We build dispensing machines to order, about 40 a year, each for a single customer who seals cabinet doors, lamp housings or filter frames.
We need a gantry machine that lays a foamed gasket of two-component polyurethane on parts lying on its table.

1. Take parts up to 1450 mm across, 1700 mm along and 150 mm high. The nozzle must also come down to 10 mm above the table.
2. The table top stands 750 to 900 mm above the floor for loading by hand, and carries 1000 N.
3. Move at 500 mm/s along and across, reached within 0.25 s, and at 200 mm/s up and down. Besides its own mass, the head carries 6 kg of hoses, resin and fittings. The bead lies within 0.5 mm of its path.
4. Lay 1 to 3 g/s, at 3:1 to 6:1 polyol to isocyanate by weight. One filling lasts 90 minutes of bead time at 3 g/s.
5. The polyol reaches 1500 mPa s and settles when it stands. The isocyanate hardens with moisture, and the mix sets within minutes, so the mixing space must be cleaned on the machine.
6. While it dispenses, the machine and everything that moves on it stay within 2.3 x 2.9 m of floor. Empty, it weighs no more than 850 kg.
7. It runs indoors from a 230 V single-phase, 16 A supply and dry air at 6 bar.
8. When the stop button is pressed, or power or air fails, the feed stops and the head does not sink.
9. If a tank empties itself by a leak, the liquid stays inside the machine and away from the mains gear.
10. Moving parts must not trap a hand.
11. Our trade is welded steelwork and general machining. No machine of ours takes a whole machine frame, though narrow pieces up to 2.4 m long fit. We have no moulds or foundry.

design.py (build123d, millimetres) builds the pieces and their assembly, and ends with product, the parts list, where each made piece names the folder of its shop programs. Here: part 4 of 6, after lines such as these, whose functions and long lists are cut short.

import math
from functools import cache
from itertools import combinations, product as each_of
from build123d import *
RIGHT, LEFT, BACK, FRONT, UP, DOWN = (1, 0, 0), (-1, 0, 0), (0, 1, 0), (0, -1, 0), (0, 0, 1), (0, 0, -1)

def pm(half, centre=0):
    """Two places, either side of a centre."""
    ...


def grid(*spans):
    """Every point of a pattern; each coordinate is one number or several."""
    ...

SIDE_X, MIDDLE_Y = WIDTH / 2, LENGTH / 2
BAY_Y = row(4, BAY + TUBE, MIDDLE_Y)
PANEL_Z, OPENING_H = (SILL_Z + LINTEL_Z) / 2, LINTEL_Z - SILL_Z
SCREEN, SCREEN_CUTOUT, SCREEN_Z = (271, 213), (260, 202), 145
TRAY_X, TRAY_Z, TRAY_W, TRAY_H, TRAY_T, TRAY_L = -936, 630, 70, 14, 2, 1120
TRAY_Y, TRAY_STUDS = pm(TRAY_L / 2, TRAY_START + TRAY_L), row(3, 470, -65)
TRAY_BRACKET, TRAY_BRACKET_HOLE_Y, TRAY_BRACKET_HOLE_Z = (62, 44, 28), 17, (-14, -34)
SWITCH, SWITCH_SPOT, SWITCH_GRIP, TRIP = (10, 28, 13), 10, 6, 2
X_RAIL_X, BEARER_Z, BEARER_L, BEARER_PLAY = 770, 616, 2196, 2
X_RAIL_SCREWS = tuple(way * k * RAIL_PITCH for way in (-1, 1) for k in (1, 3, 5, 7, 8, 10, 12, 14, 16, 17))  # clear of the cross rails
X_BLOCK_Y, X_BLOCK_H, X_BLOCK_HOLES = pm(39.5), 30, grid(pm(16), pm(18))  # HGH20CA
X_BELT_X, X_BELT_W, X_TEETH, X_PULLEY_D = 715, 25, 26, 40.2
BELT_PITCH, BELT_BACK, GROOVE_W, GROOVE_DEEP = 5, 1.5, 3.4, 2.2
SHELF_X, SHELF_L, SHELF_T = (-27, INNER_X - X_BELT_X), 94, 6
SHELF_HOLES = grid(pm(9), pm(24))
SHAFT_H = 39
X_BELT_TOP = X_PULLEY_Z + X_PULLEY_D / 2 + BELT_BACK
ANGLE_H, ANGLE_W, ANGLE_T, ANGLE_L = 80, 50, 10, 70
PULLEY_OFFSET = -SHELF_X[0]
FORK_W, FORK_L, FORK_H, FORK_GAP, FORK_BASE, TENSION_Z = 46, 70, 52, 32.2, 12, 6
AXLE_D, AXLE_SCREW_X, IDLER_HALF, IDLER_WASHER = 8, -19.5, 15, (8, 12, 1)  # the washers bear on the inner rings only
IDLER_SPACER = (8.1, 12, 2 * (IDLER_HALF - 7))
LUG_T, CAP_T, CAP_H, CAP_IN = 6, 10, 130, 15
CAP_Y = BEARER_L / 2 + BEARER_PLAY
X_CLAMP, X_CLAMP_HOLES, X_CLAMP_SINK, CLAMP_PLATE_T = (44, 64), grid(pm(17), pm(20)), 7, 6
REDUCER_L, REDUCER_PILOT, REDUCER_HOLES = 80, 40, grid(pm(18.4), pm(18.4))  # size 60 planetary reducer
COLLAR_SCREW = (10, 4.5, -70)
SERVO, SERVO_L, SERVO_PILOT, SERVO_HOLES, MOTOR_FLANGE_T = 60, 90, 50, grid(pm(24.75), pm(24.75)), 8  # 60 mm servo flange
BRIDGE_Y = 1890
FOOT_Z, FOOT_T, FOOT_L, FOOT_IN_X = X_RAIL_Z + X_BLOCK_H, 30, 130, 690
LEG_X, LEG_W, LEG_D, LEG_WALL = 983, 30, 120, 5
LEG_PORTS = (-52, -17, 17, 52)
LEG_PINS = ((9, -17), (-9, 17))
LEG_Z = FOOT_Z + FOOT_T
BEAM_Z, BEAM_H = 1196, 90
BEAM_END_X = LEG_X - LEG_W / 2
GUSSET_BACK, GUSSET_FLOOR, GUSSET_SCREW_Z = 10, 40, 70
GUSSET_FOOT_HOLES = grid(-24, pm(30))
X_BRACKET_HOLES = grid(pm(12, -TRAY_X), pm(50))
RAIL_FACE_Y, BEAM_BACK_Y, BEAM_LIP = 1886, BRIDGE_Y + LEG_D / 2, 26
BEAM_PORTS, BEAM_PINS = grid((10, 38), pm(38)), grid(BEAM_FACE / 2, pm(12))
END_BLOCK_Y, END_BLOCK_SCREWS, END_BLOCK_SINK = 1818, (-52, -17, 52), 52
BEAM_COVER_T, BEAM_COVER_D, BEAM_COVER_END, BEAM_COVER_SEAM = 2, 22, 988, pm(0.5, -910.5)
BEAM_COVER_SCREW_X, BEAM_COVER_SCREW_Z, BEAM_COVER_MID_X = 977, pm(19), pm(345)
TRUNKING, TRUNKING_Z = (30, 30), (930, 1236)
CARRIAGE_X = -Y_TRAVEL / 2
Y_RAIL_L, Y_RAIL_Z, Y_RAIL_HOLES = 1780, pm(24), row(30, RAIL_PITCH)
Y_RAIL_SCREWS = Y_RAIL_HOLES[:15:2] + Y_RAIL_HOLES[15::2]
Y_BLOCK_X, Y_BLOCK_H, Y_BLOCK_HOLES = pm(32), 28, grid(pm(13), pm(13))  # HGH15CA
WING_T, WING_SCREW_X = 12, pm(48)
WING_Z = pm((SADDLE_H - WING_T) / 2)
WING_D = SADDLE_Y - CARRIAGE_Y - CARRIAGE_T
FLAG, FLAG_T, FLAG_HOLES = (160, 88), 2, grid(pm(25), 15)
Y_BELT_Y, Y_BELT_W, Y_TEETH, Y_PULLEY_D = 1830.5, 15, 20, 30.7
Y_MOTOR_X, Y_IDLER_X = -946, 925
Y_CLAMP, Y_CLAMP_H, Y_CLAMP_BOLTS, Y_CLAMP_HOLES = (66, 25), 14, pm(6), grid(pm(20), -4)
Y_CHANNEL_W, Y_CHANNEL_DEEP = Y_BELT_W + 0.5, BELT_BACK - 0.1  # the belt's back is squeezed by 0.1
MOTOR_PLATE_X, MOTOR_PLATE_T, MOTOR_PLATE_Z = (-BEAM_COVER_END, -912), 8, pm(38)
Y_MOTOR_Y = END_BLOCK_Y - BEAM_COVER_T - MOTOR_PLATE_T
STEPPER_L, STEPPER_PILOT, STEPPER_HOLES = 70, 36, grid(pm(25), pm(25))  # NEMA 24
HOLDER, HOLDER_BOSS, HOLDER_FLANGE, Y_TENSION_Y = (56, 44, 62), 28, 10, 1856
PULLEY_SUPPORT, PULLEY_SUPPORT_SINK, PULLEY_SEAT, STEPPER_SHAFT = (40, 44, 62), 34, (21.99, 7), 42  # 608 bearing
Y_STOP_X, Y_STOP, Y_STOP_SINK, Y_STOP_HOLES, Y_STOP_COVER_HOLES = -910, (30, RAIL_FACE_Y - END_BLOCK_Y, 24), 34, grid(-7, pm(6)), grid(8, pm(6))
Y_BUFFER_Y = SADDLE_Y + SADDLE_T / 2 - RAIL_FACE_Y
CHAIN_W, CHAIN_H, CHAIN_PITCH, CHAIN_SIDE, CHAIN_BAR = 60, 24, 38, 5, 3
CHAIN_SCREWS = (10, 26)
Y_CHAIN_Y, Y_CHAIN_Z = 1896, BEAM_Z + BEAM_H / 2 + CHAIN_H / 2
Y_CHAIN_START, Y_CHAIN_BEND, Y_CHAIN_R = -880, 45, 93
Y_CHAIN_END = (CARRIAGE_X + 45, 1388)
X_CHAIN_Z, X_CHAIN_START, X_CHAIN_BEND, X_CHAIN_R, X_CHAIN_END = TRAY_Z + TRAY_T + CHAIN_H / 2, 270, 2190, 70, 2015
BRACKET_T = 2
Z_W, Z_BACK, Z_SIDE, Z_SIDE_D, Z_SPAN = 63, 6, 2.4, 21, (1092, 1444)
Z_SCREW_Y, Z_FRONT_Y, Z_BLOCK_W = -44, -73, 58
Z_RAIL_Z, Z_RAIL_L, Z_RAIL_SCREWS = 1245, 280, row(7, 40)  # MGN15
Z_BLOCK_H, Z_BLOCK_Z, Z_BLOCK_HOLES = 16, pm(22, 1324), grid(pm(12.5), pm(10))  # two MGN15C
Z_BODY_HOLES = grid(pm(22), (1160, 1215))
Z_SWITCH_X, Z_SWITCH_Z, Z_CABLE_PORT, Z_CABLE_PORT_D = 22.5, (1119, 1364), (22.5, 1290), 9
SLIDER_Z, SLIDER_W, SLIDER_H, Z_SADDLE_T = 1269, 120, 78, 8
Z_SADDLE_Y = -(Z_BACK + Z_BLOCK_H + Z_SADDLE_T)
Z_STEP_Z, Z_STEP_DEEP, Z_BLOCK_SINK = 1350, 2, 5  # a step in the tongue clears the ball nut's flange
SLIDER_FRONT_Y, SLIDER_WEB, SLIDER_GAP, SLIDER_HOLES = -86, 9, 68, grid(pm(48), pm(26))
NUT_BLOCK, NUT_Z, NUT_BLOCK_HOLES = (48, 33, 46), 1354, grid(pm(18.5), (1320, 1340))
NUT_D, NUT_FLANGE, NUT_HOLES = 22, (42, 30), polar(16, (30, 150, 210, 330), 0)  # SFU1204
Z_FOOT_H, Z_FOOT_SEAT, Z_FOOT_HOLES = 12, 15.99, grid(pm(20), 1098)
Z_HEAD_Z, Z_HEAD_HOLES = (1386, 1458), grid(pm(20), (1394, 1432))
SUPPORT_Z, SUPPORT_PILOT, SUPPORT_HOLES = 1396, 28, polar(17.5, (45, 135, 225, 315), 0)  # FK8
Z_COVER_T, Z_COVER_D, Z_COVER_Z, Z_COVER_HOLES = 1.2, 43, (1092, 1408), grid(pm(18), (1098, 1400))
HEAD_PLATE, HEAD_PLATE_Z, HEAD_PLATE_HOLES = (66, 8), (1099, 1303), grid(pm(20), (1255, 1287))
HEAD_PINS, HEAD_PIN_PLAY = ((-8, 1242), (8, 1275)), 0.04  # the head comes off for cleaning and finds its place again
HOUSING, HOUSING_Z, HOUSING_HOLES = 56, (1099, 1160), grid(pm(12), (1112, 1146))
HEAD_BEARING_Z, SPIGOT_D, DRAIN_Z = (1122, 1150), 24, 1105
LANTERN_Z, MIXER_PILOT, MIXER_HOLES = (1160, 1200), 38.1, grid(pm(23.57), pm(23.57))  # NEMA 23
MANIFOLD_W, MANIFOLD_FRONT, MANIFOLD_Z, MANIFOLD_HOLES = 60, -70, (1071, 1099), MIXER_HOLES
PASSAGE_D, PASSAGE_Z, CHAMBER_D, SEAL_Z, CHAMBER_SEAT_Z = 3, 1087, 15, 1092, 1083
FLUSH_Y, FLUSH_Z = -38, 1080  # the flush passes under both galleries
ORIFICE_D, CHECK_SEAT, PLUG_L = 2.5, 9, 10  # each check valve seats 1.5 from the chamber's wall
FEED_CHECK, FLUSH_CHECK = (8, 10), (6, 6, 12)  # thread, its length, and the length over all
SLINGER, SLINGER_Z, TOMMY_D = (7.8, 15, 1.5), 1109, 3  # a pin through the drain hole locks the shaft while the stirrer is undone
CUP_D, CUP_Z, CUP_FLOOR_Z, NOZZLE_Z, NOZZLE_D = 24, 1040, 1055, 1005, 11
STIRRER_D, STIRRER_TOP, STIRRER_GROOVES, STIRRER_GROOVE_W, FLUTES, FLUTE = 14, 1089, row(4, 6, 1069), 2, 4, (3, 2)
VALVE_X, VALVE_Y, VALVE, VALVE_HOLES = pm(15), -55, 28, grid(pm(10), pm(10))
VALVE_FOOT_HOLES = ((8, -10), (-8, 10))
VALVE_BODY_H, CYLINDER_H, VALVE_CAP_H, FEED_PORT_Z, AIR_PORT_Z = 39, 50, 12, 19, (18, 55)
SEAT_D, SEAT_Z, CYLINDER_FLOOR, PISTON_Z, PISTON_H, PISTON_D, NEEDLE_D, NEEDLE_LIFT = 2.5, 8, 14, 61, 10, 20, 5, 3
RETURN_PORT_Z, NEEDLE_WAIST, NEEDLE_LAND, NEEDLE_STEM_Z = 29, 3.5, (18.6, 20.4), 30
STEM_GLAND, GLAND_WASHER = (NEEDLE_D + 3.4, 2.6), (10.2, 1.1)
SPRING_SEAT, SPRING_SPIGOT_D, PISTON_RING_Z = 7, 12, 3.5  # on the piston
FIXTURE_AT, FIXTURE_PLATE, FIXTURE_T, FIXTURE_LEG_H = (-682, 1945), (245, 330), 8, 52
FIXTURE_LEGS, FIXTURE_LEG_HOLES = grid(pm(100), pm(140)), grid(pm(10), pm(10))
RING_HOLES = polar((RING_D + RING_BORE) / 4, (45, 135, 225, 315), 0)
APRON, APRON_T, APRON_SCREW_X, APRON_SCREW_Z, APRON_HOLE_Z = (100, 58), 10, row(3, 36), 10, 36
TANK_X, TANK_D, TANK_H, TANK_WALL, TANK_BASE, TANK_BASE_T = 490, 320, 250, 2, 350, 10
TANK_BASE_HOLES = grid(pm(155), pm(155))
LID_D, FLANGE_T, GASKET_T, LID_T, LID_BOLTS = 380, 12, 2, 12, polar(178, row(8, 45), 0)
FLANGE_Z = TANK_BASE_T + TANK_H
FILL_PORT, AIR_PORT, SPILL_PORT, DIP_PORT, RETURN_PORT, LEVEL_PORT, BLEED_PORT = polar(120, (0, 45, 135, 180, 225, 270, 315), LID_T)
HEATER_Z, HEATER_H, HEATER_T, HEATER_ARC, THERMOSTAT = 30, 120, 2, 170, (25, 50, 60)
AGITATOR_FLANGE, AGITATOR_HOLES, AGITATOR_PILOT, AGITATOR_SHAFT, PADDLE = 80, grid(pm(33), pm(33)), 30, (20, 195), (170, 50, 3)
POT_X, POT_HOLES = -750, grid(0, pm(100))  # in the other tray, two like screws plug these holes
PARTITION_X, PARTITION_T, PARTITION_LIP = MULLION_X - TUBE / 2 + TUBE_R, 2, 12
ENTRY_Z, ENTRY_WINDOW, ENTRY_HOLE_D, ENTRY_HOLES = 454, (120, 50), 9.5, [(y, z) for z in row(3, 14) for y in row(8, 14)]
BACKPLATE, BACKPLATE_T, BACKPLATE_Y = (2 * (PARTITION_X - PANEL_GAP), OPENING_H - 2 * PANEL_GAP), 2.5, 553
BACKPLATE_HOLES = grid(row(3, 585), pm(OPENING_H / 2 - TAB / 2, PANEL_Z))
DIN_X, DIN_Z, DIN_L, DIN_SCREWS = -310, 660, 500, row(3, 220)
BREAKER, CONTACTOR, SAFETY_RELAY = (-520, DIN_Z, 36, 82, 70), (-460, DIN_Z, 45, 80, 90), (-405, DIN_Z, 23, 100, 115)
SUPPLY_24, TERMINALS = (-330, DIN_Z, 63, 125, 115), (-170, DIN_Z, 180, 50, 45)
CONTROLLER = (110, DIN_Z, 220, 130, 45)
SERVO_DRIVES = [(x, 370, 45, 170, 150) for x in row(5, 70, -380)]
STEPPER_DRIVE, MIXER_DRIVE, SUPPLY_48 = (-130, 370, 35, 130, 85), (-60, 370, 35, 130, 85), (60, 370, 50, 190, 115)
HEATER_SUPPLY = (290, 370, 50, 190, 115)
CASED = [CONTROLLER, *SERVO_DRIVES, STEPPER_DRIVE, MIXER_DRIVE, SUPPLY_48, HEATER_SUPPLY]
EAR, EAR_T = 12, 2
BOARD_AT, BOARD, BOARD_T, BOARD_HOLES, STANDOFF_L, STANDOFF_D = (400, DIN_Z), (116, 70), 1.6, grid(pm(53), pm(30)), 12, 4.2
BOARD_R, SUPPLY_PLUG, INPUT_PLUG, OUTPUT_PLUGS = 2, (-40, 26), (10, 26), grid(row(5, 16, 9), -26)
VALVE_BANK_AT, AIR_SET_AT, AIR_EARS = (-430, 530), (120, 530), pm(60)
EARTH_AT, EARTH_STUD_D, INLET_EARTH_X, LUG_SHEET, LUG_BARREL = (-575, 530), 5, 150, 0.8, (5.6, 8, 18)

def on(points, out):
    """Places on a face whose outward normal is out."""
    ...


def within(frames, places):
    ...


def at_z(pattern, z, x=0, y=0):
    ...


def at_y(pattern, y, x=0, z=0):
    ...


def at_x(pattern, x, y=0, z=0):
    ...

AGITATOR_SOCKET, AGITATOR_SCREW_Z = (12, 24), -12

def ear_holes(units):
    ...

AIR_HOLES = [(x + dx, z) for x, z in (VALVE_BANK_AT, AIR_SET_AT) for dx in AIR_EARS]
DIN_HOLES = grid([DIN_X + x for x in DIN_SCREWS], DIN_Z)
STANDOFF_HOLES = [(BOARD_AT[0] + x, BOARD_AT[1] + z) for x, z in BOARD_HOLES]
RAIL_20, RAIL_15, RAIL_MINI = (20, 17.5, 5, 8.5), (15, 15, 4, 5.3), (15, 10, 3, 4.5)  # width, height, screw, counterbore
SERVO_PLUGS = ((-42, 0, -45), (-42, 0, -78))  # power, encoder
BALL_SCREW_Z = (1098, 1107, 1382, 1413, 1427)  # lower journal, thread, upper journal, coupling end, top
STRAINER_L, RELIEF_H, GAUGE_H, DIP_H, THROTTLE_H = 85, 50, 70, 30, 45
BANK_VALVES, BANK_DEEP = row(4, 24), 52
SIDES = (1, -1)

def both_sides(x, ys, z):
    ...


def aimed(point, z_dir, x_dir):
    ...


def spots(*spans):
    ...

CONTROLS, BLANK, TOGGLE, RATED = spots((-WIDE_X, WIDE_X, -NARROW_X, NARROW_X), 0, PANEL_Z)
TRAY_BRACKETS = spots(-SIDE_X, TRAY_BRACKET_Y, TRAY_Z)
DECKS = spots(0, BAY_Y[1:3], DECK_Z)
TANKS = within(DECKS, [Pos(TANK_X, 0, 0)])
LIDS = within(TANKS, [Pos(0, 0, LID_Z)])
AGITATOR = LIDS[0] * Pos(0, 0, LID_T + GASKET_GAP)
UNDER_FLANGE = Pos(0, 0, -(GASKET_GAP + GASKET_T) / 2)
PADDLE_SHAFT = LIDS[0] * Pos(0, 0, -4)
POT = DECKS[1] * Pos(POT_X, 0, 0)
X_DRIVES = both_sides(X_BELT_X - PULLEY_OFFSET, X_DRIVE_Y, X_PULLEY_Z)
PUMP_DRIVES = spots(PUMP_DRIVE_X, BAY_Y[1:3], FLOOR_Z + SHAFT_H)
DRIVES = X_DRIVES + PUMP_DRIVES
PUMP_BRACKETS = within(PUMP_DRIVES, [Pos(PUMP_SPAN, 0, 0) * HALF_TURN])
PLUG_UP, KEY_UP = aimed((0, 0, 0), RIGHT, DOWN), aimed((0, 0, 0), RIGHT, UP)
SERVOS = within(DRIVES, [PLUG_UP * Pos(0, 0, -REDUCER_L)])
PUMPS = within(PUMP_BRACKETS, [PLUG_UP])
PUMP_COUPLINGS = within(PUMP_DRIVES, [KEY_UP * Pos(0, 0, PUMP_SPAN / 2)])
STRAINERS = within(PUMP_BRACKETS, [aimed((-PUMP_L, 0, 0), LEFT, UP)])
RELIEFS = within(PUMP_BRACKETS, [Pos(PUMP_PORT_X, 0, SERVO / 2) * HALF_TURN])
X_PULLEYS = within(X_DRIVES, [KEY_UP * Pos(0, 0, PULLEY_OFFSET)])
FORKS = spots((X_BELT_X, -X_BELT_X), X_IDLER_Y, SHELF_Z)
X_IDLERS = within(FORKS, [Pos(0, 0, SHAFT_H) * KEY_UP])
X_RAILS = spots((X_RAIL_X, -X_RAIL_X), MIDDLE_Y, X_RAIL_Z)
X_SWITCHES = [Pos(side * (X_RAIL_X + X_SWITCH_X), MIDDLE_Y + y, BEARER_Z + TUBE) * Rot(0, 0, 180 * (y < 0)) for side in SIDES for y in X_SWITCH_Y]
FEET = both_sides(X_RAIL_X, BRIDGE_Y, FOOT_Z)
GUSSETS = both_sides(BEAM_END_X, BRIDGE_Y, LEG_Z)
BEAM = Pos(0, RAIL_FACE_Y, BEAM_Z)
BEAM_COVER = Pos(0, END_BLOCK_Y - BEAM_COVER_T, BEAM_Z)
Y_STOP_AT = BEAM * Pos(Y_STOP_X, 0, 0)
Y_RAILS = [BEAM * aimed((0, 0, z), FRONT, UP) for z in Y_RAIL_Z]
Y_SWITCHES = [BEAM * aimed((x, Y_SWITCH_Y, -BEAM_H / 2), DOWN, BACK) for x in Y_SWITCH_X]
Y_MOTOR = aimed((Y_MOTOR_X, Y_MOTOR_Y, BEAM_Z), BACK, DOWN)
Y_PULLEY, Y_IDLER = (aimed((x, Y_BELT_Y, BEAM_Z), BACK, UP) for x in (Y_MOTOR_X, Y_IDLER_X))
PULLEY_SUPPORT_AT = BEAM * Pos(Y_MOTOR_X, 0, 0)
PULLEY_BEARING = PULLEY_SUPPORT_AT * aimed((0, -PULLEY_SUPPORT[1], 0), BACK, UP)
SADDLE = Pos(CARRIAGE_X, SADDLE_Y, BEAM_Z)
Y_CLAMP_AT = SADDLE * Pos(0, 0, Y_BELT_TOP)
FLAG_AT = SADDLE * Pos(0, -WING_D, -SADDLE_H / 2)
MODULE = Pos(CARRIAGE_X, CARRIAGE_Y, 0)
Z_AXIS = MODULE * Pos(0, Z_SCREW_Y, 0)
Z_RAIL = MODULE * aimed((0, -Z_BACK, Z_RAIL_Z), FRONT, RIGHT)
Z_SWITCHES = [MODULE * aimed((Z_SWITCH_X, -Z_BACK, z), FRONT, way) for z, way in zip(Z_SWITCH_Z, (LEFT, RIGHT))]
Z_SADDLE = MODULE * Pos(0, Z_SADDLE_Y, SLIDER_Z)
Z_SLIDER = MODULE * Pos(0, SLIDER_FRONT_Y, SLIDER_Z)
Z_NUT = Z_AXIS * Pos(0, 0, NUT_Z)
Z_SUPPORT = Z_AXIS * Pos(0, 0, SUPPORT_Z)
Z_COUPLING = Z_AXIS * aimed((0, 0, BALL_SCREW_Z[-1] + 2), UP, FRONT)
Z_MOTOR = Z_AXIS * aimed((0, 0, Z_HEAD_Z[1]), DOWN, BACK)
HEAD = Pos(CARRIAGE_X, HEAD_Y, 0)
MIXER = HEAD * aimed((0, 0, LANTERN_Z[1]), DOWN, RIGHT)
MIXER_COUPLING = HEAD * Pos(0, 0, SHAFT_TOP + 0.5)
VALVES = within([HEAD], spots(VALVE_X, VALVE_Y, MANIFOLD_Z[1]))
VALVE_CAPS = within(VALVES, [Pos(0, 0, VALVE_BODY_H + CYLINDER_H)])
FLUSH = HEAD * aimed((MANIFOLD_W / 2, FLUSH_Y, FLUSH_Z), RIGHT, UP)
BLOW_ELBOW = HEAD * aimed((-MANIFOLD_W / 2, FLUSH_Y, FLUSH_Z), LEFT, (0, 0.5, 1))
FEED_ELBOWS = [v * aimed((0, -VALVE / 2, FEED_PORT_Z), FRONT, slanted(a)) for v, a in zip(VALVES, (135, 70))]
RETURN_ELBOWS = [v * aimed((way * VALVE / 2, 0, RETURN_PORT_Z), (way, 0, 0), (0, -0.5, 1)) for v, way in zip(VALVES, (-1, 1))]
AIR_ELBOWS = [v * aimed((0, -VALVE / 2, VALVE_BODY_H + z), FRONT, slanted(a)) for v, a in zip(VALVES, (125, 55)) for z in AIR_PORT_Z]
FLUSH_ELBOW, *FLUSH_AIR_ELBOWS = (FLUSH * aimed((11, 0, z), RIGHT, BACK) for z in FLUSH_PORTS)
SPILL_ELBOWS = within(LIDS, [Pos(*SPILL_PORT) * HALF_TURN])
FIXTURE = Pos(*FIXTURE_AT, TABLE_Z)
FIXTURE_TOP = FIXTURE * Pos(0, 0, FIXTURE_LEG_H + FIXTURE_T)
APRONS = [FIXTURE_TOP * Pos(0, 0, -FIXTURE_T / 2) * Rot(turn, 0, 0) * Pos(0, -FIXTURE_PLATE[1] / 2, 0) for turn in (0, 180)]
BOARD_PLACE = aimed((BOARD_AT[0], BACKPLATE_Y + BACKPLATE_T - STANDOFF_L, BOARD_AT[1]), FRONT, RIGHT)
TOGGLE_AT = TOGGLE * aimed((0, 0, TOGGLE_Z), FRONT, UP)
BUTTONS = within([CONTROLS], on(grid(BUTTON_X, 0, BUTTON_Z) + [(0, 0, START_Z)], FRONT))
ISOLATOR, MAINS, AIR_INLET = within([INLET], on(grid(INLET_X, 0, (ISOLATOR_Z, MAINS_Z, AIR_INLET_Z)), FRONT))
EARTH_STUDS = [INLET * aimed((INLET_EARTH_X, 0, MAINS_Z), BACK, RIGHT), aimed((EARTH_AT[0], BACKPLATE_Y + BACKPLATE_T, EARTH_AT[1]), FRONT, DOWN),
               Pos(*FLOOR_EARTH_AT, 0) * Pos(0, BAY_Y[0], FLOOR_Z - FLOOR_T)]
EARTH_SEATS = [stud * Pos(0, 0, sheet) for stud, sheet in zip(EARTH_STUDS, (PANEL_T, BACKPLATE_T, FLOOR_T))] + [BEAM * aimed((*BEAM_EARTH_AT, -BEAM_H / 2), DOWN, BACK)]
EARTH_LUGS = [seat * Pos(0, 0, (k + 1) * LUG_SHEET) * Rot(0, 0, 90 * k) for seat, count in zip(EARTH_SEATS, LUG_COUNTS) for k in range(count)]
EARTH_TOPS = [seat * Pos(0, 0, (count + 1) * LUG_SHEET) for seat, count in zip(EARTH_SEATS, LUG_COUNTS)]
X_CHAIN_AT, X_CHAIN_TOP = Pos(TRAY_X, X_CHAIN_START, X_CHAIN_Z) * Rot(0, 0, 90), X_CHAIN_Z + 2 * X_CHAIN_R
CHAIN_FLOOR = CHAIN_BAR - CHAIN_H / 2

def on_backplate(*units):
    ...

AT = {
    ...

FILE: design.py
    "Tray bracket screw": within(TRAY_BRACKETS, on(grid(-BRACKET_T, TRAY_BRACKET_HOLE_Y, TRAY_BRACKET_HOLE_Z), LEFT)),
    "Chain tray": spots(TRAY_X, TRAY_Y, TRAY_Z),
    "Tray stud": within(TRAY_BRACKETS, on([(TRAY_X + SIDE_X, TRAY_BRACKET_HOLE_Y, TRAY_T)], DOWN)),
    "Tray nut": within(TRAY_BRACKETS, on([(TRAY_X + SIDE_X, TRAY_BRACKET_HOLE_Y, -BRACKET_T)], DOWN)),
    "X rail": X_RAILS,
    "X block": within(X_RAILS, spots(0, [BRIDGE_Y - MIDDLE_Y + y for y in X_BLOCK_Y], 0)),

    "X rail screw": within(X_RAILS, spots(0, X_RAIL_SCREWS, RAIL_20[1] - RAIL_20[3])),
    "X buffer": [p for way in SIDES for p in on(grid(pm(X_RAIL_X), MIDDLE_Y - way * CAP_Y, FOOT_Z + FOOT_T / 2), (0, way, 0))],
    "X limit switch": X_SWITCHES,
    "Y limit switch": Y_SWITCHES,
    "Z limit switch": Z_SWITCHES,
    "Switch screw": within(X_SWITCHES + Y_SWITCHES + Z_SWITCHES, [Pos(0, 0, SWITCH_GRIP)]),
    "Drive bracket": X_DRIVES,
    "Drive bracket screw": within(X_DRIVES, on(at_z(SHELF_HOLES, -SHAFT_H - SHELF_T, PULLEY_OFFSET), DOWN)),
    "Pump bracket": PUMP_DRIVES + PUMP_BRACKETS,
    "Pump bracket screw": within(PUMP_DRIVES + PUMP_BRACKETS, on(at_z(SHELF_HOLES, ANGLE_T - SHAFT_H, PULLEY_OFFSET), UP)),
    "Reducer housing": within(DRIVES, [PLUG_UP]),
    "Reducer input": within(DRIVES, [KEY_UP]),
    "Collar screw": within(DRIVES, [KEY_UP * place for place in on([COLLAR_SCREW], BACK)]),
    "Reducer output": within(DRIVES, [KEY_UP]),
    "Reducer screw": within(DRIVES + PUMP_BRACKETS, on(at_x(REDUCER_HOLES, ANGLE_T - 5.5), RIGHT)),
    "Servo motor": SERVOS,
    "Servo rotor": SERVOS,
    "Servo screw": within(SERVOS + [Z_MOTOR], on(at_z(SERVO_HOLES, -MOTOR_FLANGE_T), DOWN)),
    "X pulley": X_PULLEYS,
    "Pulley set screw": within(X_PULLEYS, on([(17, 0, 0)], RIGHT)) + within([Y_PULLEY], on([(11.5, 0, 0)], RIGHT)),
    "Idler fork": FORKS,
    "Fork screw": within(FORKS, on(at_z(SHELF_HOLES, -SHELF_T), DOWN)),
    "X tension screw": within(FORKS, on([(0, -SHELF_L / 2 - LUG_T, TENSION_Z)], FRONT)),
    "X idler": X_IDLERS,
    "X idler axle": within(X_IDLERS, [Pos(0, 0, -22.5)]),
    "Axle set screw": within(FORKS, [Pos(AXLE_SCREW_X, 0, SHAFT_H + AXLE_D / 2 + 8)]),
    "Idler washer": within(X_IDLERS, spots(0, 0, (-IDLER_HALF - IDLER_WASHER[2], IDLER_HALF))),
    "Idler spacer": within(X_IDLERS, [Pos(0, 0, -IDLER_SPACER[2] / 2)]),
    "Idler inner ring": within(X_IDLERS, spots(0, 0, (-15, 8))),
    "Idler outer ring": within(X_IDLERS, spots(0, 0, (-15, 8))),
    "X belt": within(FORKS, [Pos(0, 0, SHAFT_H) * Rot(0, 0, 90)]),
    "X clamp block": both_sides(X_BELT_X, BRIDGE_Y, X_BELT_TOP),
    "X clamp plate": both_sides(X_BELT_X, BRIDGE_Y, X_BELT_TOP - BELT_BACK),
    "X clamp screw": within(both_sides(X_BELT_X, BRIDGE_Y, LEG_Z - X_CLAMP_SINK), on(at_z(X_CLAMP_HOLES, 0), UP)),
    "Foot plate": FEET,
    "X block screw": within(within(FEET, spots(0, X_BLOCK_Y, FOOT_T - 10)), on(at_z(X_BLOCK_HOLES, 0), UP)),
    "Bridge post": both_sides(LEG_X, BRIDGE_Y, LEG_Z),
    "Gusset": GUSSETS,
    "Gusset screw": within(GUSSETS, on(grid(-GUSSET_BACK, LEG_PORTS[1:3], GUSSET_SCREW_Z), LEFT)),
    "Post screw": within(FEET, on(grid(LEG_X - X_RAIL_X, LEG_PORTS, 7) + at_z(GUSSET_FOOT_HOLES, 7, BEAM_END_X - X_RAIL_X), DOWN)),
    "Post pin": within(FEET, on(at_z(LEG_PINS, 0, LEG_X - X_RAIL_X), UP)),
    "Beam": [BEAM],
    "Idler end block": spots(LEG_X, BRIDGE_Y, BEAM_Z),
    "Motor end block": spots(-LEG_X, BRIDGE_Y, BEAM_Z),
    "Beam screw": [BEAM * p for side in SIDES for p in on(at_x(BEAM_PORTS, side * (LEG_X + LEG_W / 2 - 7)), (side, 0, 0))],
    "Beam pin": [BEAM * p for side in SIDES for p in on(at_x(BEAM_PINS, side * (LEG_X + LEG_W / 2)), (-side, 0, 0))],
    "End block screw": spots(pm(LEG_X), [BRIDGE_Y + y for y in END_BLOCK_SCREWS], BEAM_Z + BEAM_H / 2 - END_BLOCK_SINK),
    "Hose trunking": spots(-LEG_X, BEAM_BACK_Y + TRUNKING[1] / 2, TRUNKING_Z[0]),
    "Y rail": Y_RAILS,
    "Y block": within(Y_RAILS, spots(0, [-CARRIAGE_X - x for x in Y_BLOCK_X], 0)),
    "Y rail screw": within(Y_RAILS, spots(0, Y_RAIL_SCREWS, RAIL_15[1] - RAIL_15[3])),
    "Y stop block": [Y_STOP_AT],
    "Stop block screw": within([Y_STOP_AT], on(at_y(Y_STOP_HOLES, Y_STOP_SINK - Y_STOP[1]), FRONT)),
    "Y buffer": within([BEAM], on([(Y_STOP_X + Y_STOP[0] / 2, Y_BUFFER_Y, 0)], RIGHT) + on([(Y_IDLER_X - HOLDER[0] / 2, Y_BUFFER_Y, 0)], LEFT)),
    "Idler holder": [BEAM * Pos(Y_IDLER_X, 0, 0)],
    "Holder screw": within([BEAM], on(grid(Y_IDLER_X, -HOLDER_FLANGE, Y_RAIL_Z), FRONT)),
    "Y tension screw": on([(LEG_X + LEG_W / 2 - 6, Y_TENSION_Y, BEAM_Z)], RIGHT),
    "Y idler": [Y_IDLER],
    "Y idler axle": [Y_IDLER * Pos(0, 0, -10.5)],
    "Small inner ring": within([Y_IDLER], spots(0, 0, (-9.5, 4.5))) + [Z_AXIS * Pos(0, 0, BALL_SCREW_Z[0])],
    "Small outer ring": within([Y_IDLER], spots(0, 0, (-9.5, 4.5))) + [Z_AXIS * Pos(0, 0, BALL_SCREW_Z[0])],
    "Beam cover": [BEAM_COVER],
    "Pulley guard": [BEAM_COVER],
    "Beam cover screw": within([BEAM_COVER], on(grid(BEAM_COVER_SCREW_X, 0, BEAM_COVER_SCREW_Z) + at_y(Y_STOP_COVER_HOLES, 0, Y_STOP_X), FRONT)),
    "Cover stiffener": within([BEAM_COVER], spots(BEAM_COVER_MID_X, BEAM_COVER_T, 0)),
    "Stiffener screw": within([BEAM_COVER], on(grid(BEAM_COVER_MID_X, 0, BEAM_COVER_SCREW_Z), FRONT)),
    "Motor plate": spots(Y_MOTOR_X, Y_MOTOR_Y, BEAM_Z),
    "Motor plate screw": on(grid(-BEAM_COVER_SCREW_X, Y_MOTOR_Y, [BEAM_Z + z for z in MOTOR_PLATE_Z]), FRONT),
    "Y motor": [Y_MOTOR],
    "Y motor end shield": [Y_MOTOR],
    "Y motor encoder": [Y_MOTOR],
    "Y motor rotor": [Y_MOTOR],
    "Y motor screw": within([Y_MOTOR], on(at_z(STEPPER_HOLES, -MOTOR_FLANGE_T), DOWN)),
    "Y pulley": [Y_PULLEY],
    "Pulley support": [PULLEY_SUPPORT_AT],
    "Pulley support screw": within([PULLEY_SUPPORT_AT], on(grid(0, PULLEY_SUPPORT_SINK - PULLEY_SUPPORT[1], Y_RAIL_Z), FRONT)),
    "Pulley inner ring": [PULLEY_BEARING],
    "Pulley outer ring": [PULLEY_BEARING],
    "Y belt": spots(Y_MOTOR_X, Y_BELT_Y, BEAM_Z),
    "Saddle": [SADDLE],
    "Y block screw": within(within([SADDLE], spots(Y_BLOCK_X, 4.5, Y_RAIL_Z)), on(at_y(Y_BLOCK_HOLES, 0), FRONT)),
    "Y clamp block": [Y_CLAMP_AT],
    "Y clamp bolt": within([Y_CLAMP_AT], on(grid(Y_CLAMP_BOLTS, 5 - Y_CLAMP[1], Y_CLAMP_H / 2), FRONT)),
    "Y clamp plate": [Y_CLAMP_AT * Pos(0, 0, -Y_CHANNEL_DEEP)],
    "Y clamp screw": within([Y_CLAMP_AT], on(at_z(Y_CLAMP_HOLES, Y_CLAMP_H), UP)),
    "Carriage wing": within([SADDLE], spots(0, -WING_D, WING_Z)),
    "Carriage plate": [MODULE * Pos(0, 0, BEAM_Z)],
    "Carriage screw": within([MODULE * Pos(0, 0, BEAM_Z)], on(grid(WING_SCREW_X, 0, WING_Z), FRONT)),
    "Switch flag": [FLAG_AT],
    "Flag screw": within([FLAG_AT], on(at_z(FLAG_HOLES, -FLAG_T), DOWN)),
    "Z body": [MODULE * Pos(0, 0, Z_SPAN[0])],
    "Cable grommet": within([MODULE], on(at_y([Z_CABLE_PORT], 0), BACK)),
    "Z body screw": within([MODULE], on(at_y(Z_BODY_HOLES, -Z_BACK), FRONT)),
    "Z rail": [Z_RAIL],
    "Z block": [Z_RAIL * Pos(0, z - Z_RAIL_Z, 0) for z in Z_BLOCK_Z],
    "Z rail screw": within([Z_RAIL], spots(0, Z_RAIL_SCREWS, RAIL_MINI[1] - RAIL_MINI[3])),
    "Z saddle": [Z_SADDLE],
    "Z block screw": within(within([MODULE], spots(0, Z_SADDLE_Y, Z_BLOCK_Z)), on(at_y(Z_BLOCK_HOLES, Z_BLOCK_SINK), FRONT)),
    "Nut block": [Z_NUT],
    "Nut block screw": within([MODULE], on(at_y(NUT_BLOCK_HOLES, Z_SADDLE_Y - NUT_BLOCK[1]), FRONT)),
    "Z foot block": [Z_AXIS * Pos(0, 0, Z_SPAN[0])],
    "Z foot screw": within([MODULE], on(at_y(Z_FOOT_HOLES, 0), BACK)),
    "Z lower buffer": within([MODULE], on(grid(pm(18), Z_SADDLE_Y + Z_SADDLE_T / 2, Z_SPAN[0] + Z_FOOT_H), DOWN)),
    "Ball screw": [Z_AXIS * Pos(0, 0, BALL_SCREW_Z[0])],
    "Ball nut": [Z_NUT],
    "Ball nut screw": within([Z_NUT], on(at_z(NUT_HOLES, 8), UP)),
    "Z head block": [Z_AXIS * Pos(0, 0, Z_HEAD_Z[0])],
    "Z upper buffer": within([Z_AXIS], spots(pm(19.5), 0, Z_HEAD_Z[0])),
    "Y chain bracket": [MODULE * Pos(0, 0, Y_CHAIN_END[1] - CHAIN_H / 2)],
    "Z head screw": within([MODULE], on(at_y(Z_HEAD_HOLES, BRACKET_T), BACK)),
    "Screw support": [Z_SUPPORT],
    "Support sleeve": [Z_SUPPORT],
    "Support screw": within([Z_SUPPORT], on(at_z(SUPPORT_HOLES, 9), UP)),
    "Shaft locknut": [Z_SUPPORT * Pos(0, 0, 11), HEAD * Pos(0, 0, HEAD_BEARING_Z[1] + 7)],
    "Z coupling": [Z_COUPLING],
    "Z coupling set screw": within([Z_COUPLING], on([(9, 0, -28 / 3), (11.5, 0, 28 / 3)], RIGHT)),
    "Z motor": [Z_MOTOR],
    "Z motor end shield": [Z_MOTOR],
    "Z motor encoder": [Z_MOTOR],
    "Z motor rotor": [Z_MOTOR],
    "Z cover": [MODULE * Pos(0, Z_FRONT_Y, Z_COVER_Z[0])],
    "Z cover screw": within([MODULE], on(at_y(Z_COVER_HOLES, Z_FRONT_Y - Z_COVER_T), FRONT)),
    "Z slider": [Z_SLIDER],
    "Slider screw": within([Z_SLIDER], on(at_y(SLIDER_HOLES, 8), FRONT)),
    "Head plate": [HEAD * Pos(0, HOUSING / 2, HEAD_PLATE_Z[0])],
    "Head plate screw": within([HEAD], on(at_y(HEAD_PLATE_HOLES, HOUSING / 2), FRONT)),
    "Head pin": within([HEAD], on(at_y(HEAD_PINS, HOUSING / 2), BACK)),
    "Bearing housing": [HEAD * Pos(0, 0, HOUSING_Z[0])],
    "Housing screw": within([HEAD], on(at_y(HOUSING_HOLES, HOUSING / 2 + HEAD_PLATE[1]), BACK)),
    "Stirrer shaft": [HEAD * Pos(0, 0, STIRRER_TOP)],
    "Slinger": [HEAD * Pos(0, 0, SLINGER_Z)],
    "Stirrer inner ring": within([HEAD], spots(0, 0, HEAD_BEARING_Z)),
    "Stirrer outer ring": within([HEAD], spots(0, 0, HEAD_BEARING_Z)),
    "Inner spacer": [HEAD * Pos(0, 0, HEAD_BEARING_Z[0] + 7)],
    "Outer spacer": [HEAD * Pos(0, 0, HEAD_BEARING_Z[0] + 7)],
    "Lantern": [HEAD * Pos(0, 0, LANTERN_Z[0])],
    "Stirrer coupling": [MIXER_COUPLING],
    "Stirrer set screw": within([MIXER_COUPLING], on(grid(9, 0, pm(25 / 3)), RIGHT)),
    "Stirrer motor": [MIXER],
    "Stirrer rotor": [MIXER],
    "Stirrer motor screw": within([MIXER], on(at_z(MIXER_HOLES, -MOTOR_FLANGE_T), DOWN)),
    "Manifold": [HEAD * Pos(0, 0, MANIFOLD_Z[1])],
    "Manifold screw": within([HEAD], on(at_z(MANIFOLD_HOLES, MANIFOLD_Z[0]), DOWN)),
    "Feed plug": within([HEAD], on(grid((*VALVE_X, 0), MANIFOLD_FRONT, PASSAGE_Z), FRONT)),
    "Cross plug": within([HEAD], on([(0, FLUSH_Y, MANIFOLD_Z[0])], DOWN)),
    "Feed check valve": [HEAD * aimed((side * MANIFOLD_W / 2, 0, PASSAGE_Z), (side, 0, 0), FRONT) for side in SIDES],
    "Flush check valve": within([HEAD], on([(0, -CHECK_SEAT - FLUSH_CHECK[2], PASSAGE_Z)], FRONT)),
    "Shaft seal": [HEAD * Pos(0, 0, SEAL_Z)],
    "Stirrer": [HEAD * Pos(0, 0, STIRRER_TOP)],
    "Chamber seal": [HEAD * Pos(0, 0, CHAMBER_SEAT_Z - 1.1)],
    "Mixing chamber": [HEAD * Pos(0, 0, CUP_Z)],
    "Nozzle": [HEAD * Pos(0, 0, CUP_Z)],
    "Outlet O-ring": within(VALVES, [Pos(0, 0, -0.575)]),
    "Valve body": VALVES,
    "Valve foot screw": within(VALVES, on(at_z(VALVE_FOOT_HOLES, MANIFOLD_Z[0] - MANIFOLD_Z[1]), DOWN)),
    "Needle O-ring": within(VALVES, spots(0, 0, (VALVE_BODY_H - STEM_GLAND[1] / 2, VALVE_BODY_H + GLAND_WASHER[1] + STEM_GLAND[1] / 2))),
    "Gland washer": within(VALVES, [Pos(0, 0, VALVE_BODY_H)]),
    "Valve cylinder": within(VALVES, [Pos(0, 0, VALVE_BODY_H)]),
    "Needle": VALVES,
    "Piston": within(VALVES, [Pos(0, 0, PISTON_Z)]),
    "Piston O-ring": within(VALVES, [Pos(0, 0, PISTON_Z + PISTON_RING_Z)]),
    "Needle spring": within(VALVES, [Pos(0, 0, PISTON_Z + SPRING_SEAT)]),
    "Cap O-ring": within(VALVE_CAPS, [Pos(0, 0, -0.65)]),
    "Valve cap": VALVE_CAPS,
    "Valve tie screw": within(VALVE_CAPS, on(at_z(VALVE_HOLES, VALVE_CAP_H - 7), UP)),
    "Stroke screw": within(VALVES, [Pos(0, 0, PISTON_Z + PISTON_H + NEEDLE_LIFT + 35)]),
    "Stroke locknut": within(VALVE_CAPS, [Pos(0, 0, VALVE_CAP_H)]),
    "Polyol elbow": [FEED_ELBOWS[0], RETURN_ELBOWS[0]],
    "Hardener elbow": [FEED_ELBOWS[1], RETURN_ELBOWS[1]],
    "Return plug": [v * p for v, way in zip(VALVES, SIDES) for p in on([(way * VALVE / 2, 0, RETURN_PORT_Z)], (way, 0, 0))],
    "Air elbow": AIR_ELBOWS + FLUSH_AIR_ELBOWS,
    "Flush valve": [FLUSH],
    "Flush elbow": [FLUSH_ELBOW],
    "Blow elbow": [BLOW_ELBOW],
    "X chain bracket": spots(TRAY_X, BRIDGE_Y, FOOT_Z),
    "X chain bracket screw": on([(-x, BRIDGE_Y + y, FOOT_Z - BRACKET_T) for x, y in X_BRACKET_HOLES if y > 0], DOWN),
    "X cable chain": [X_CHAIN_AT],
    "X chain run": [X_CHAIN_AT],
    "Y cable chain": spots(Y_CHAIN_START, Y_CHAIN_Y, Y_CHAIN_Z),
    "X chain screw": [Pos(TRAY_X, y + s, z + CHAIN_FLOOR) for y, z in ((X_CHAIN_START, X_CHAIN_Z), (X_CHAIN_END, X_CHAIN_TOP)) for s in CHAIN_SCREWS],
    "X chain nut": on([(TRAY_X, y + s, z - CHAIN_H / 2 - BRACKET_T) for y, z in ((X_CHAIN_START, X_CHAIN_Z), (X_CHAIN_END, X_CHAIN_TOP)) for s in CHAIN_SCREWS], DOWN),
    "Y chain screw": [Pos(x + s, Y_CHAIN_Y, z + CHAIN_FLOOR) for x, z in ((Y_CHAIN_START, Y_CHAIN_Z), Y_CHAIN_END) for s in CHAIN_SCREWS],
    "Y chain nut": on(grid([Y_CHAIN_END[0] + s for s in CHAIN_SCREWS], Y_CHAIN_Y, Y_CHAIN_END[1] - CHAIN_H / 2 - BRACKET_T), DOWN),
    "Fixture plate": [FIXTURE * Pos(0, 0, FIXTURE_LEG_H)],
    "Fixture ring": [FIXTURE_TOP],
    "Ring screw": within([FIXTURE], on(at_z(RING_HOLES, FIXTURE_LEG_H), DOWN)),
    "Fixture leg": within([FIXTURE], on(at_z(FIXTURE_LEGS, 0), UP)),
    "Leg screw": within(within([FIXTURE_TOP], on(at_z(FIXTURE_LEGS, 0), UP)), on(at_z(FIXTURE_LEG_HOLES, 0), UP)),
    "Fixture apron": APRONS,
    "Apron screw": within(APRONS, on(grid(APRON_SCREW_X, -APRON_T, 0), FRONT)),
    "Tank base": TANKS,
    "Tank shell": within(TANKS, [Pos(0, 0, TANK_BASE_T)]),
    "Tank flange": within(TANKS, [Pos(0, 0, FLANGE_Z)]),
    "Heating mat": within(TANKS, [Pos(0, 0, HEATER_Z)]),
    "Tank jacket": within(TANKS, [Pos(0, 0, TANK_BASE_T)]),
    "Tank screw": within(TANKS, on(at_z(TANK_BASE_HOLES, TANK_BASE_T), UP)),
    "Pot screw": within([POT], on(at_z(POT_HOLES, 3), UP)) + within(DECKS[:1], on(at_z(POT_HOLES, 0, POT_X), UP)),
    "Lid gasket": within(LIDS, [UNDER_FLANGE]),
    "Polyol lid": LIDS[:1],
    "Hardener lid": LIDS[1:],
    "Lid bolt": within(LIDS, on(at_z(LID_BOLTS, LID_T), UP)),
    "Dip tube": within(LIDS, [Pos(*DIP_PORT)]),
    "Spill elbow": SPILL_ELBOWS,
    "Return throttle": within(LIDS, [Pos(*RETURN_PORT)]),
    "Tank air valve": within(LIDS, [Pos(*AIR_PORT)]),
    "Level sensor": within(LIDS, [Pos(*LEVEL_PORT)]),
    "Fill coupling": within(LIDS, [Pos(*FILL_PORT)]),
    "Bleed cock": within(LIDS, [Pos(*BLEED_PORT)]),
    "Agitator gasket": [AGITATOR * UNDER_FLANGE],
    "Agitator motor": [AGITATOR],
    "Agitator output": [AGITATOR],
    "Agitator screw": within([AGITATOR], on(at_z(AGITATOR_HOLES, 8), UP)),
    "Agitator shaft": [PADDLE_SHAFT],
    "Agitator paddle": [PADDLE_SHAFT * Pos(0, 0, -AGITATOR_SHAFT[1])],
    "Agitator set screw": within([PADDLE_SHAFT], on([(11.5, 0, AGITATOR_SCREW_Z)], RIGHT)),
    "Polyol pump": PUMPS[:1],
    "Polyol pump shaft": within(PUMP_BRACKETS[:1], [KEY_UP]),
    "Hardener pump": PUMPS[1:],
    "Hardener pump shaft": within(PUMP_BRACKETS[1:], [KEY_UP]),
    "Pump coupling": PUMP_COUPLINGS,
    "Pump set screw": within(PUMP_COUPLINGS, on(grid(19, 0, pm(22)), RIGHT)),
    "Strainer": STRAINERS,
    "Relief valve": RELIEFS,
    "Pressure sensor": within(RELIEFS, [Pos(0, 0, RELIEF_H)]),
    "Flush pot": [POT],
    "Backplate": spots(0, BACKPLATE_Y, PANEL_Z),
    "Backplate screw": on(at_y(BACKPLATE_HOLES, BACKPLATE_Y), FRONT),
    "DIN rail": on_backplate((DIN_X, DIN_Z)),
    "DIN rail screw": on(at_y(DIN_HOLES, BACKPLATE_Y - 1), FRONT),
    "Circuit breaker": on_backplate(BREAKER),
    "Contactor": on_backplate(CONTACTOR),
    "Safety relay": on_backplate(SAFETY_RELAY),
    "Control supply": on_backplate(SUPPLY_24),
    "Terminal strip": on_backplate(TERMINALS),
    "Motion controller": on_backplate(CONTROLLER),
    "Servo drive": on_backplate(*SERVO_DRIVES),
    "Stepper drive": on_backplate(STEPPER_DRIVE),
    "Stirrer drive": on_backplate(MIXER_DRIVE),
    "Motor supply": on_backplate(SUPPLY_48),
    "Heater supply": on_backplate(HEATER_SUPPLY),
    "Unit screw": on(at_y(ear_holes(CASED), BACKPLATE_Y - EAR_T), FRONT) + on(at_y(AIR_HOLES, BACKPLATE_Y + BACKPLATE_T + EAR_T), BACK),
    "Earth stud": EARTH_STUDS,
    "Earth lock washer": EARTH_SEATS,
    "Earth lug": EARTH_LUGS,
    "Earth nut": EARTH_TOPS[:3],
    "Earth screw": EARTH_TOPS[3:],
    "Board standoff": on(at_y(STANDOFF_HOLES, BACKPLATE_Y + BACKPLATE_T), FRONT),
    "Valve driver board": [BOARD_PLACE],
    "Board screw": within([BOARD_PLACE], on(at_z(BOARD_HOLES, BOARD_T), UP)),
    "Valve bank": spots(VALVE_BANK_AT[0], BACKPLATE_Y + BACKPLATE_T, VALVE_BANK_AT[1]),
    "Air set": spots(AIR_SET_AT[0], BACKPLATE_Y + BACKPLATE_T, AIR_SET_AT[1]),
}

# ---------------------------------------------------------------- cables and hoses

POWER, SIGNAL, EARTH, AIR, AMBER, WHITE = "black rubber", "#55585c rubber", "#9bc53d rubber", "#2f8fe0 plastic", "#e0cc90 plastic", "white plastic"


def point_of(place, *local):
    return (place * Pos(*local)).position


def way_of(place, local=UP):
    return point_of(place, *local) - place.position


def run(d, points, body="frame"):
    """Straights through the points, joined by bends of four diameters' radius."""
    points = [Vector(p) for p in points]
    points = [p for p, q in zip(points, points[1:] + [None]) if q is None or (q - p).length > 1]
    legs = [b - a for a, b in zip(points, points[1:])]
    through = [[body, points[0], legs[0].normalized()]]
    for k, (corner, a, b) in enumerate(zip(points[1:], legs, legs[1:])):
        reach = min(4 * d * math.tan(math.radians(a.get_angle(b) / 2)), a.length * (0.49 if k else 0.95), b.length * (0.49 if k < len(legs) - 2 else 0.95))
        if reach > 0.5:
            through += [[body, corner - a.normalized() * reach, a.normalized()], [body, corner + b.normalized() * reach, b.normalized()]]
    return through + [[body, points[-1], legs[-1].normalized()]]


def cable(d, finish, *stretches):
    return {"d": d, "finish": finish, "through": [[body, [round(v, 1) for v in Vector(p)], [round(v, 2) for v in Vector(way).normalized()]] for s in stretches for body, p, way in s]}


def wire(d, finish, points, body="frame"):
    return cable(d, finish, run(d, points, body))


def lug(k, out=0, up=0):
    """The mouth of an earth lug, or a point before it."""
    return point_of(EARTH_LUGS[k], LUG_BARREL[2] + out, 0, LUG_BARREL[0] / 2 + up)


def terminal(unit, end, dx=0, out=30):
    """A terminal on the top (+1) or bottom (-1) of a unit on the backplate."""
    return Vector(unit[0] + dx, BACKPLATE_Y - out, unit[1] + end * unit[3] / 2)


def link(d, finish, a, b, level):
    return wire(d, finish, [a, (a.X, a.Y, level), (b.X, b.Y, level), b])


def entry(side, k, outside=60, inside=40):
    """Points before and behind hole k of a partition's entry plate; its rows count from below, its columns from the front."""
    y, z = ENTRY_HOLES[k]
    return [Vector(side * (PARTITION_X + x), BAY_Y[0] + y, ENTRY_Z + z) for x in (outside, -inside)]


def overhead(side, k, points, lane):
    """From the last point to a lane under the X belt, above the doors' openings, and along it to hole k."""
    (start, y, _), x, z = points[-1], side * (700 + 8 * (lane % 4)), 598 + 8 * (lane // 4)
    before, behind = entry(side, k, abs(x) - PARTITION_X)
    return [*points, (start, y, z), (x, y, z), (x, before.Y, z), before, behind]


def to_controller(k, points, d=4):
    """From the last point across to input k of the controller."""
    (_, y, z), end, level = points[-1], terminal(CONTROLLER, -1, 10 * k - 100, 35), 548
    return wire(d, SIGNAL, [*points, (end.X, y, z), (end.X, y, level), (end.X, end.Y, level), end])


def up_into(end, points, level):
    """From the last point across to a terminal, which it enters from the given level."""
    _, y, z = points[-1]
    return [*points, (end.X, y, z), (end.X, y, level), (end.X, end.Y, level), end]


def servo_cables():
    """They lie one over another along the left wall."""
    found, lane = [], -PARTITION_X - 22
    for n, (place, drive) in enumerate(zip(SERVOS, (SERVO_DRIVES[k] for k in (0, 1, 3, 4)))):
        for m, (plug_at, d, finish) in enumerate(zip(SERVO_PLUGS, (7, 5), (POWER, SIGNAL))):
            k, start, way = 2 * n + m, point_of(place, plug_at[0] + 4, 9, plug_at[2]), way_of(place, BACK)
            low, out, (before, behind) = 188 + 8 * k, start + way * 30, entry(-1, k)
            if n < 2:
                points = [start, out, (out.X, out.Y, 580), (out.X, 2100 - 9 * k, 470), (out.X, 2100 - 9 * k, low)]
            else:
                points = [start, (start.X, start.Y + 110, start.Z), (start.X, start.Y + 170 + 10 * m, low), (start.X, start.Y + 200 + 10 * m, low)]
            points += [(lane, Vector(points[-1]).Y, low), (lane, 520, low), (before.X, 430, low), (before.X, before.Y, low), before, behind]
            found.append(wire(d, finish, up_into(terminal(drive, -1, 0, 60 + 40 * m), points, 225 + 15 * m)))
    return found


def cabinet_wires():
    board = lambda x, y: point_of(BOARD_PLACE, x, y, BOARD_T + 5)
    bank, rear = Vector(VALVE_BANK_AT[0], BACKPLATE_Y + BACKPLATE_T, VALVE_BANK_AT[1]), point_of(ISOLATOR, 0, 0, -60)
    mains, breaker, feed, bond = point_of(MAINS, 0, 0, -14), terminal(BREAKER, 1), entry(-1, 23), entry(-1, 15, 45)
    strip = [terminal(TERMINALS, -1, 18 * k - 72, 14 + 3 * k) for k in range(9)]
    found = [
        wire(9, POWER, [mains, (mains.X, 2140, mains.Z), (mains.X, 2140, rear.Z), rear]),
        wire(9, POWER, [rear + (0, 10, 10), rear + (0, 10, 60), (mains.X, 1900, rear.Z + 60), (feed[0].X, 1780, rear.Z + 60), (feed[0].X, feed[0].Y, rear.Z + 60), *feed,
                        (feed[1].X, feed[1].Y, 770), (breaker.X, breaker.Y, 770), breaker]),
        wire(4, EARTH, [mains + Vector(7, 0, 0), (mains.X + 7, 2200, mains.Z), lug(0, 20, 50), lug(0, 20), lug(0)]),
        wire(4, EARTH, [lug(1), lug(1, 25), lug(1, 25, 70), (-645, 2120, mains.Z), (-645, 520, mains.Z), (bond[0].X, 480, bond[0].Z), *bond, lug(2, 40, 170), lug(2, 40), lug(2)]),
        wire(4, EARTH, [lug(3), lug(3, 25), lug(3, 25, 340), lug(5, 30, 40), lug(5, 30), lug(5)]),
        link(6, POWER, terminal(BREAKER, -1, -9), terminal(CONTACTOR, -1), 585),
        link(6, POWER, terminal(BREAKER, -1, 9, 45), terminal(SUPPLY_24, -1, -15, 45), 568),
        link(6, POWER, terminal(CONTACTOR, 1), terminal(TERMINALS, 1, -60), 748),
        link(4, SIGNAL, terminal(SAFETY_RELAY, 1, 0, 60), terminal(CONTACTOR, 1, 0, 60), 735),
        link(4, POWER, terminal(SUPPLY_24, 1, -15, 80), terminal(SAFETY_RELAY, 1, 0, 80), 745),
        link(4, POWER, terminal(SUPPLY_24, 1, 0, 20), terminal(CONTROLLER, 1, -90, 20), 765),
        link(5, POWER, terminal(SUPPLY_48, 1, -15, 50), terminal(MIXER_DRIVE, 1, 0, 50), 490),
        link(5, POWER, terminal(SUPPLY_48, 1, 0, 62), terminal(STEPPER_DRIVE, 1, 0, 62), 500),
        wire(4, POWER, [terminal(SAFETY_RELAY, 1, 0, 14), terminal(SAFETY_RELAY, 1, 0, 14) + Vector(0, 0, 68), board(SUPPLY_PLUG[0], 140), board(*SUPPLY_PLUG)]),
        wire(5, SIGNAL, [terminal(CONTROLLER, 1, 90, 18), terminal(CONTROLLER, 1, 90, 18) + Vector(0, 0, 30), board(INPUT_PLUG[0], 95), board(*INPUT_PLUG)]),
        wire(4, POWER, [board(*OUTPUT_PLUGS[4]), board(OUTPUT_PLUGS[4][0], -130), (440, 450, 500), (SERVO_DRIVES[2][0], 450, 500), terminal(SERVO_DRIVES[2], 1, 0, 103)]),
    ]
    agitator = point_of(AGITATOR, 42, 138, 52)
    loads = [[agitator, agitator + Vector(0, 85, 0)]]
    for mat in AT["Heating mat"]:
        box = point_of(mat, TANK_D / 2 + THERMOSTAT[0], -12, HEATER_H / 2 - 18)  # the cable leaves by the jacket's window
        loads += [[box, box + Vector(40, 0, 0), box + Vector(40, -130, 0), box + Vector(-70, -208, 0)]]
    ends = [(strip[6], 590)] + [(terminal(HEATER_SUPPLY, 1, dx, 60), 530) for dx in (0, 15)]
    found += [wire(6, POWER, up_into(end, overhead(1, 16 + k, points, k), level)) for k, (points, (end, level)) in enumerate(zip(loads, ends))]
    found += [link(5, POWER, strip[7], terminal(HEATER_SUPPLY, 1, -15, BACKPLATE_Y - strip[7].Y), 506)]
    for k, ((x, y), valve) in enumerate(zip(OUTPUT_PLUGS, BANK_VALVES)):
        (before, behind), low, coil, lane = entry(1, 7 - k, 22 + 5 * k), board(x, 5 * k - 100), bank + Vector(valve, 38, 62), 640 - 5 * k
        found.append(wire(3, SIGNAL, [board(x, y), low, (low.X, behind.Y, low.Z), (low.X, behind.Y, behind.Z), before, (before.X, lane, before.Z), (before.X, lane, 690), (coil.X, lane, 690),
                                      coil + Vector(0, 0, 58), coil]))
    found += [link(5, POWER, a, terminal(unit, 1, 12, BACKPLATE_Y - a.Y), 560 - 9 * k) for k, (a, unit) in enumerate(zip(strip, SERVO_DRIVES[:4] + [SUPPLY_48]))]
    found += [link(5, POWER, strip[5], terminal(SERVO_DRIVES[4], 1, -12, BACKPLATE_Y - strip[5].Y), 515)]
    bus = [*SERVO_DRIVES, STEPPER_DRIVE, MIXER_DRIVE]
    found += [link(4, SIGNAL, terminal(a, 1, 8, 72), terminal(b, 1, -8, 72), 480) for a, b in zip(bus, bus[1:])]
    found += [link(4, SIGNAL, terminal(MIXER_DRIVE, 1, 8, 20), terminal(CONTROLLER, -1, -100, 20), 530)]
    stop, screen, relay = point_of(BUTTONS[6], 0, 0, -55), point_of(CONTROLS, 60, 34, SCREEN_Z - 60), terminal(SAFETY_RELAY, -1, 0, 95)
    found += [wire(5, SIGNAL, [stop, (stop.X, 130, stop.Z), (relay.X, 130, 540), (relay.X, relay.Y, 540), relay]),
              wire(4, POWER, [screen + Vector(-90, 0, 0), screen + Vector(-90, 90, 0), (SUPPLY_24[0], 300, 560), (SUPPLY_24[0], BACKPLATE_Y - 95, 560), terminal(SUPPLY_24, -1, 0, 95)])]
    inputs = [[screen, screen + Vector(0, 110, 0), (screen.X, 150, 500)]]
    backs = [point_of(b, 0, 0, -40) for b in BUTTONS[:6]] + [point_of(BUTTONS[7], 0, 0, -55)]
    inputs += [[p, (p.X, 170 + 6 * k, p.Z)] for k, p in enumerate(backs)]
    toggle, (before, behind) = point_of(TOGGLE_AT, 0, -4, -8), entry(-1, 16, 40)
    inputs += [[toggle, (-694, toggle.Y, toggle.Z), (-694, toggle.Y, 580), (-694, 120, 580), (before.X, before.Y, 540), before, behind]]
    for k, place in enumerate(X_SWITCHES):
        p, way, side = point_of(place, 0, -SWITCH[1] / 2, 5), way_of(place, FRONT), round(math.copysign(1, place.position.X))
        inputs += [overhead(side, (17 if side < 0 else 8) + k % 2, [p, p + way * 80, p + way * 120 + Vector(side * 25, 0, 0)], 3 + k % 2)]
    for k, (level, pressure) in enumerate(zip(AT["Level sensor"], AT["Pressure sensor"])):
        p, q = point_of(level, 0, 0, GAUGE_H), point_of(pressure, 0, 0, GAUGE_H)
        inputs += [overhead(1, 10 + k, [p, p + Vector(0, 0, 30), p + Vector(0, -85, 30)], 5 + k), overhead(-1, 19 + k, [q], 5 + k)]
    switch = Vector(AIR_SET_AT[0], BACKPLATE_Y + BACKPLATE_T + 12, AIR_SET_AT[1] + 48)
    inputs += [overhead(1, 12, [switch, switch + Vector(0, 0, 75), (switch.X, 648, switch.Z + 75)], 7)]
    return found + [to_controller(k, points) for k, points in enumerate(inputs)]
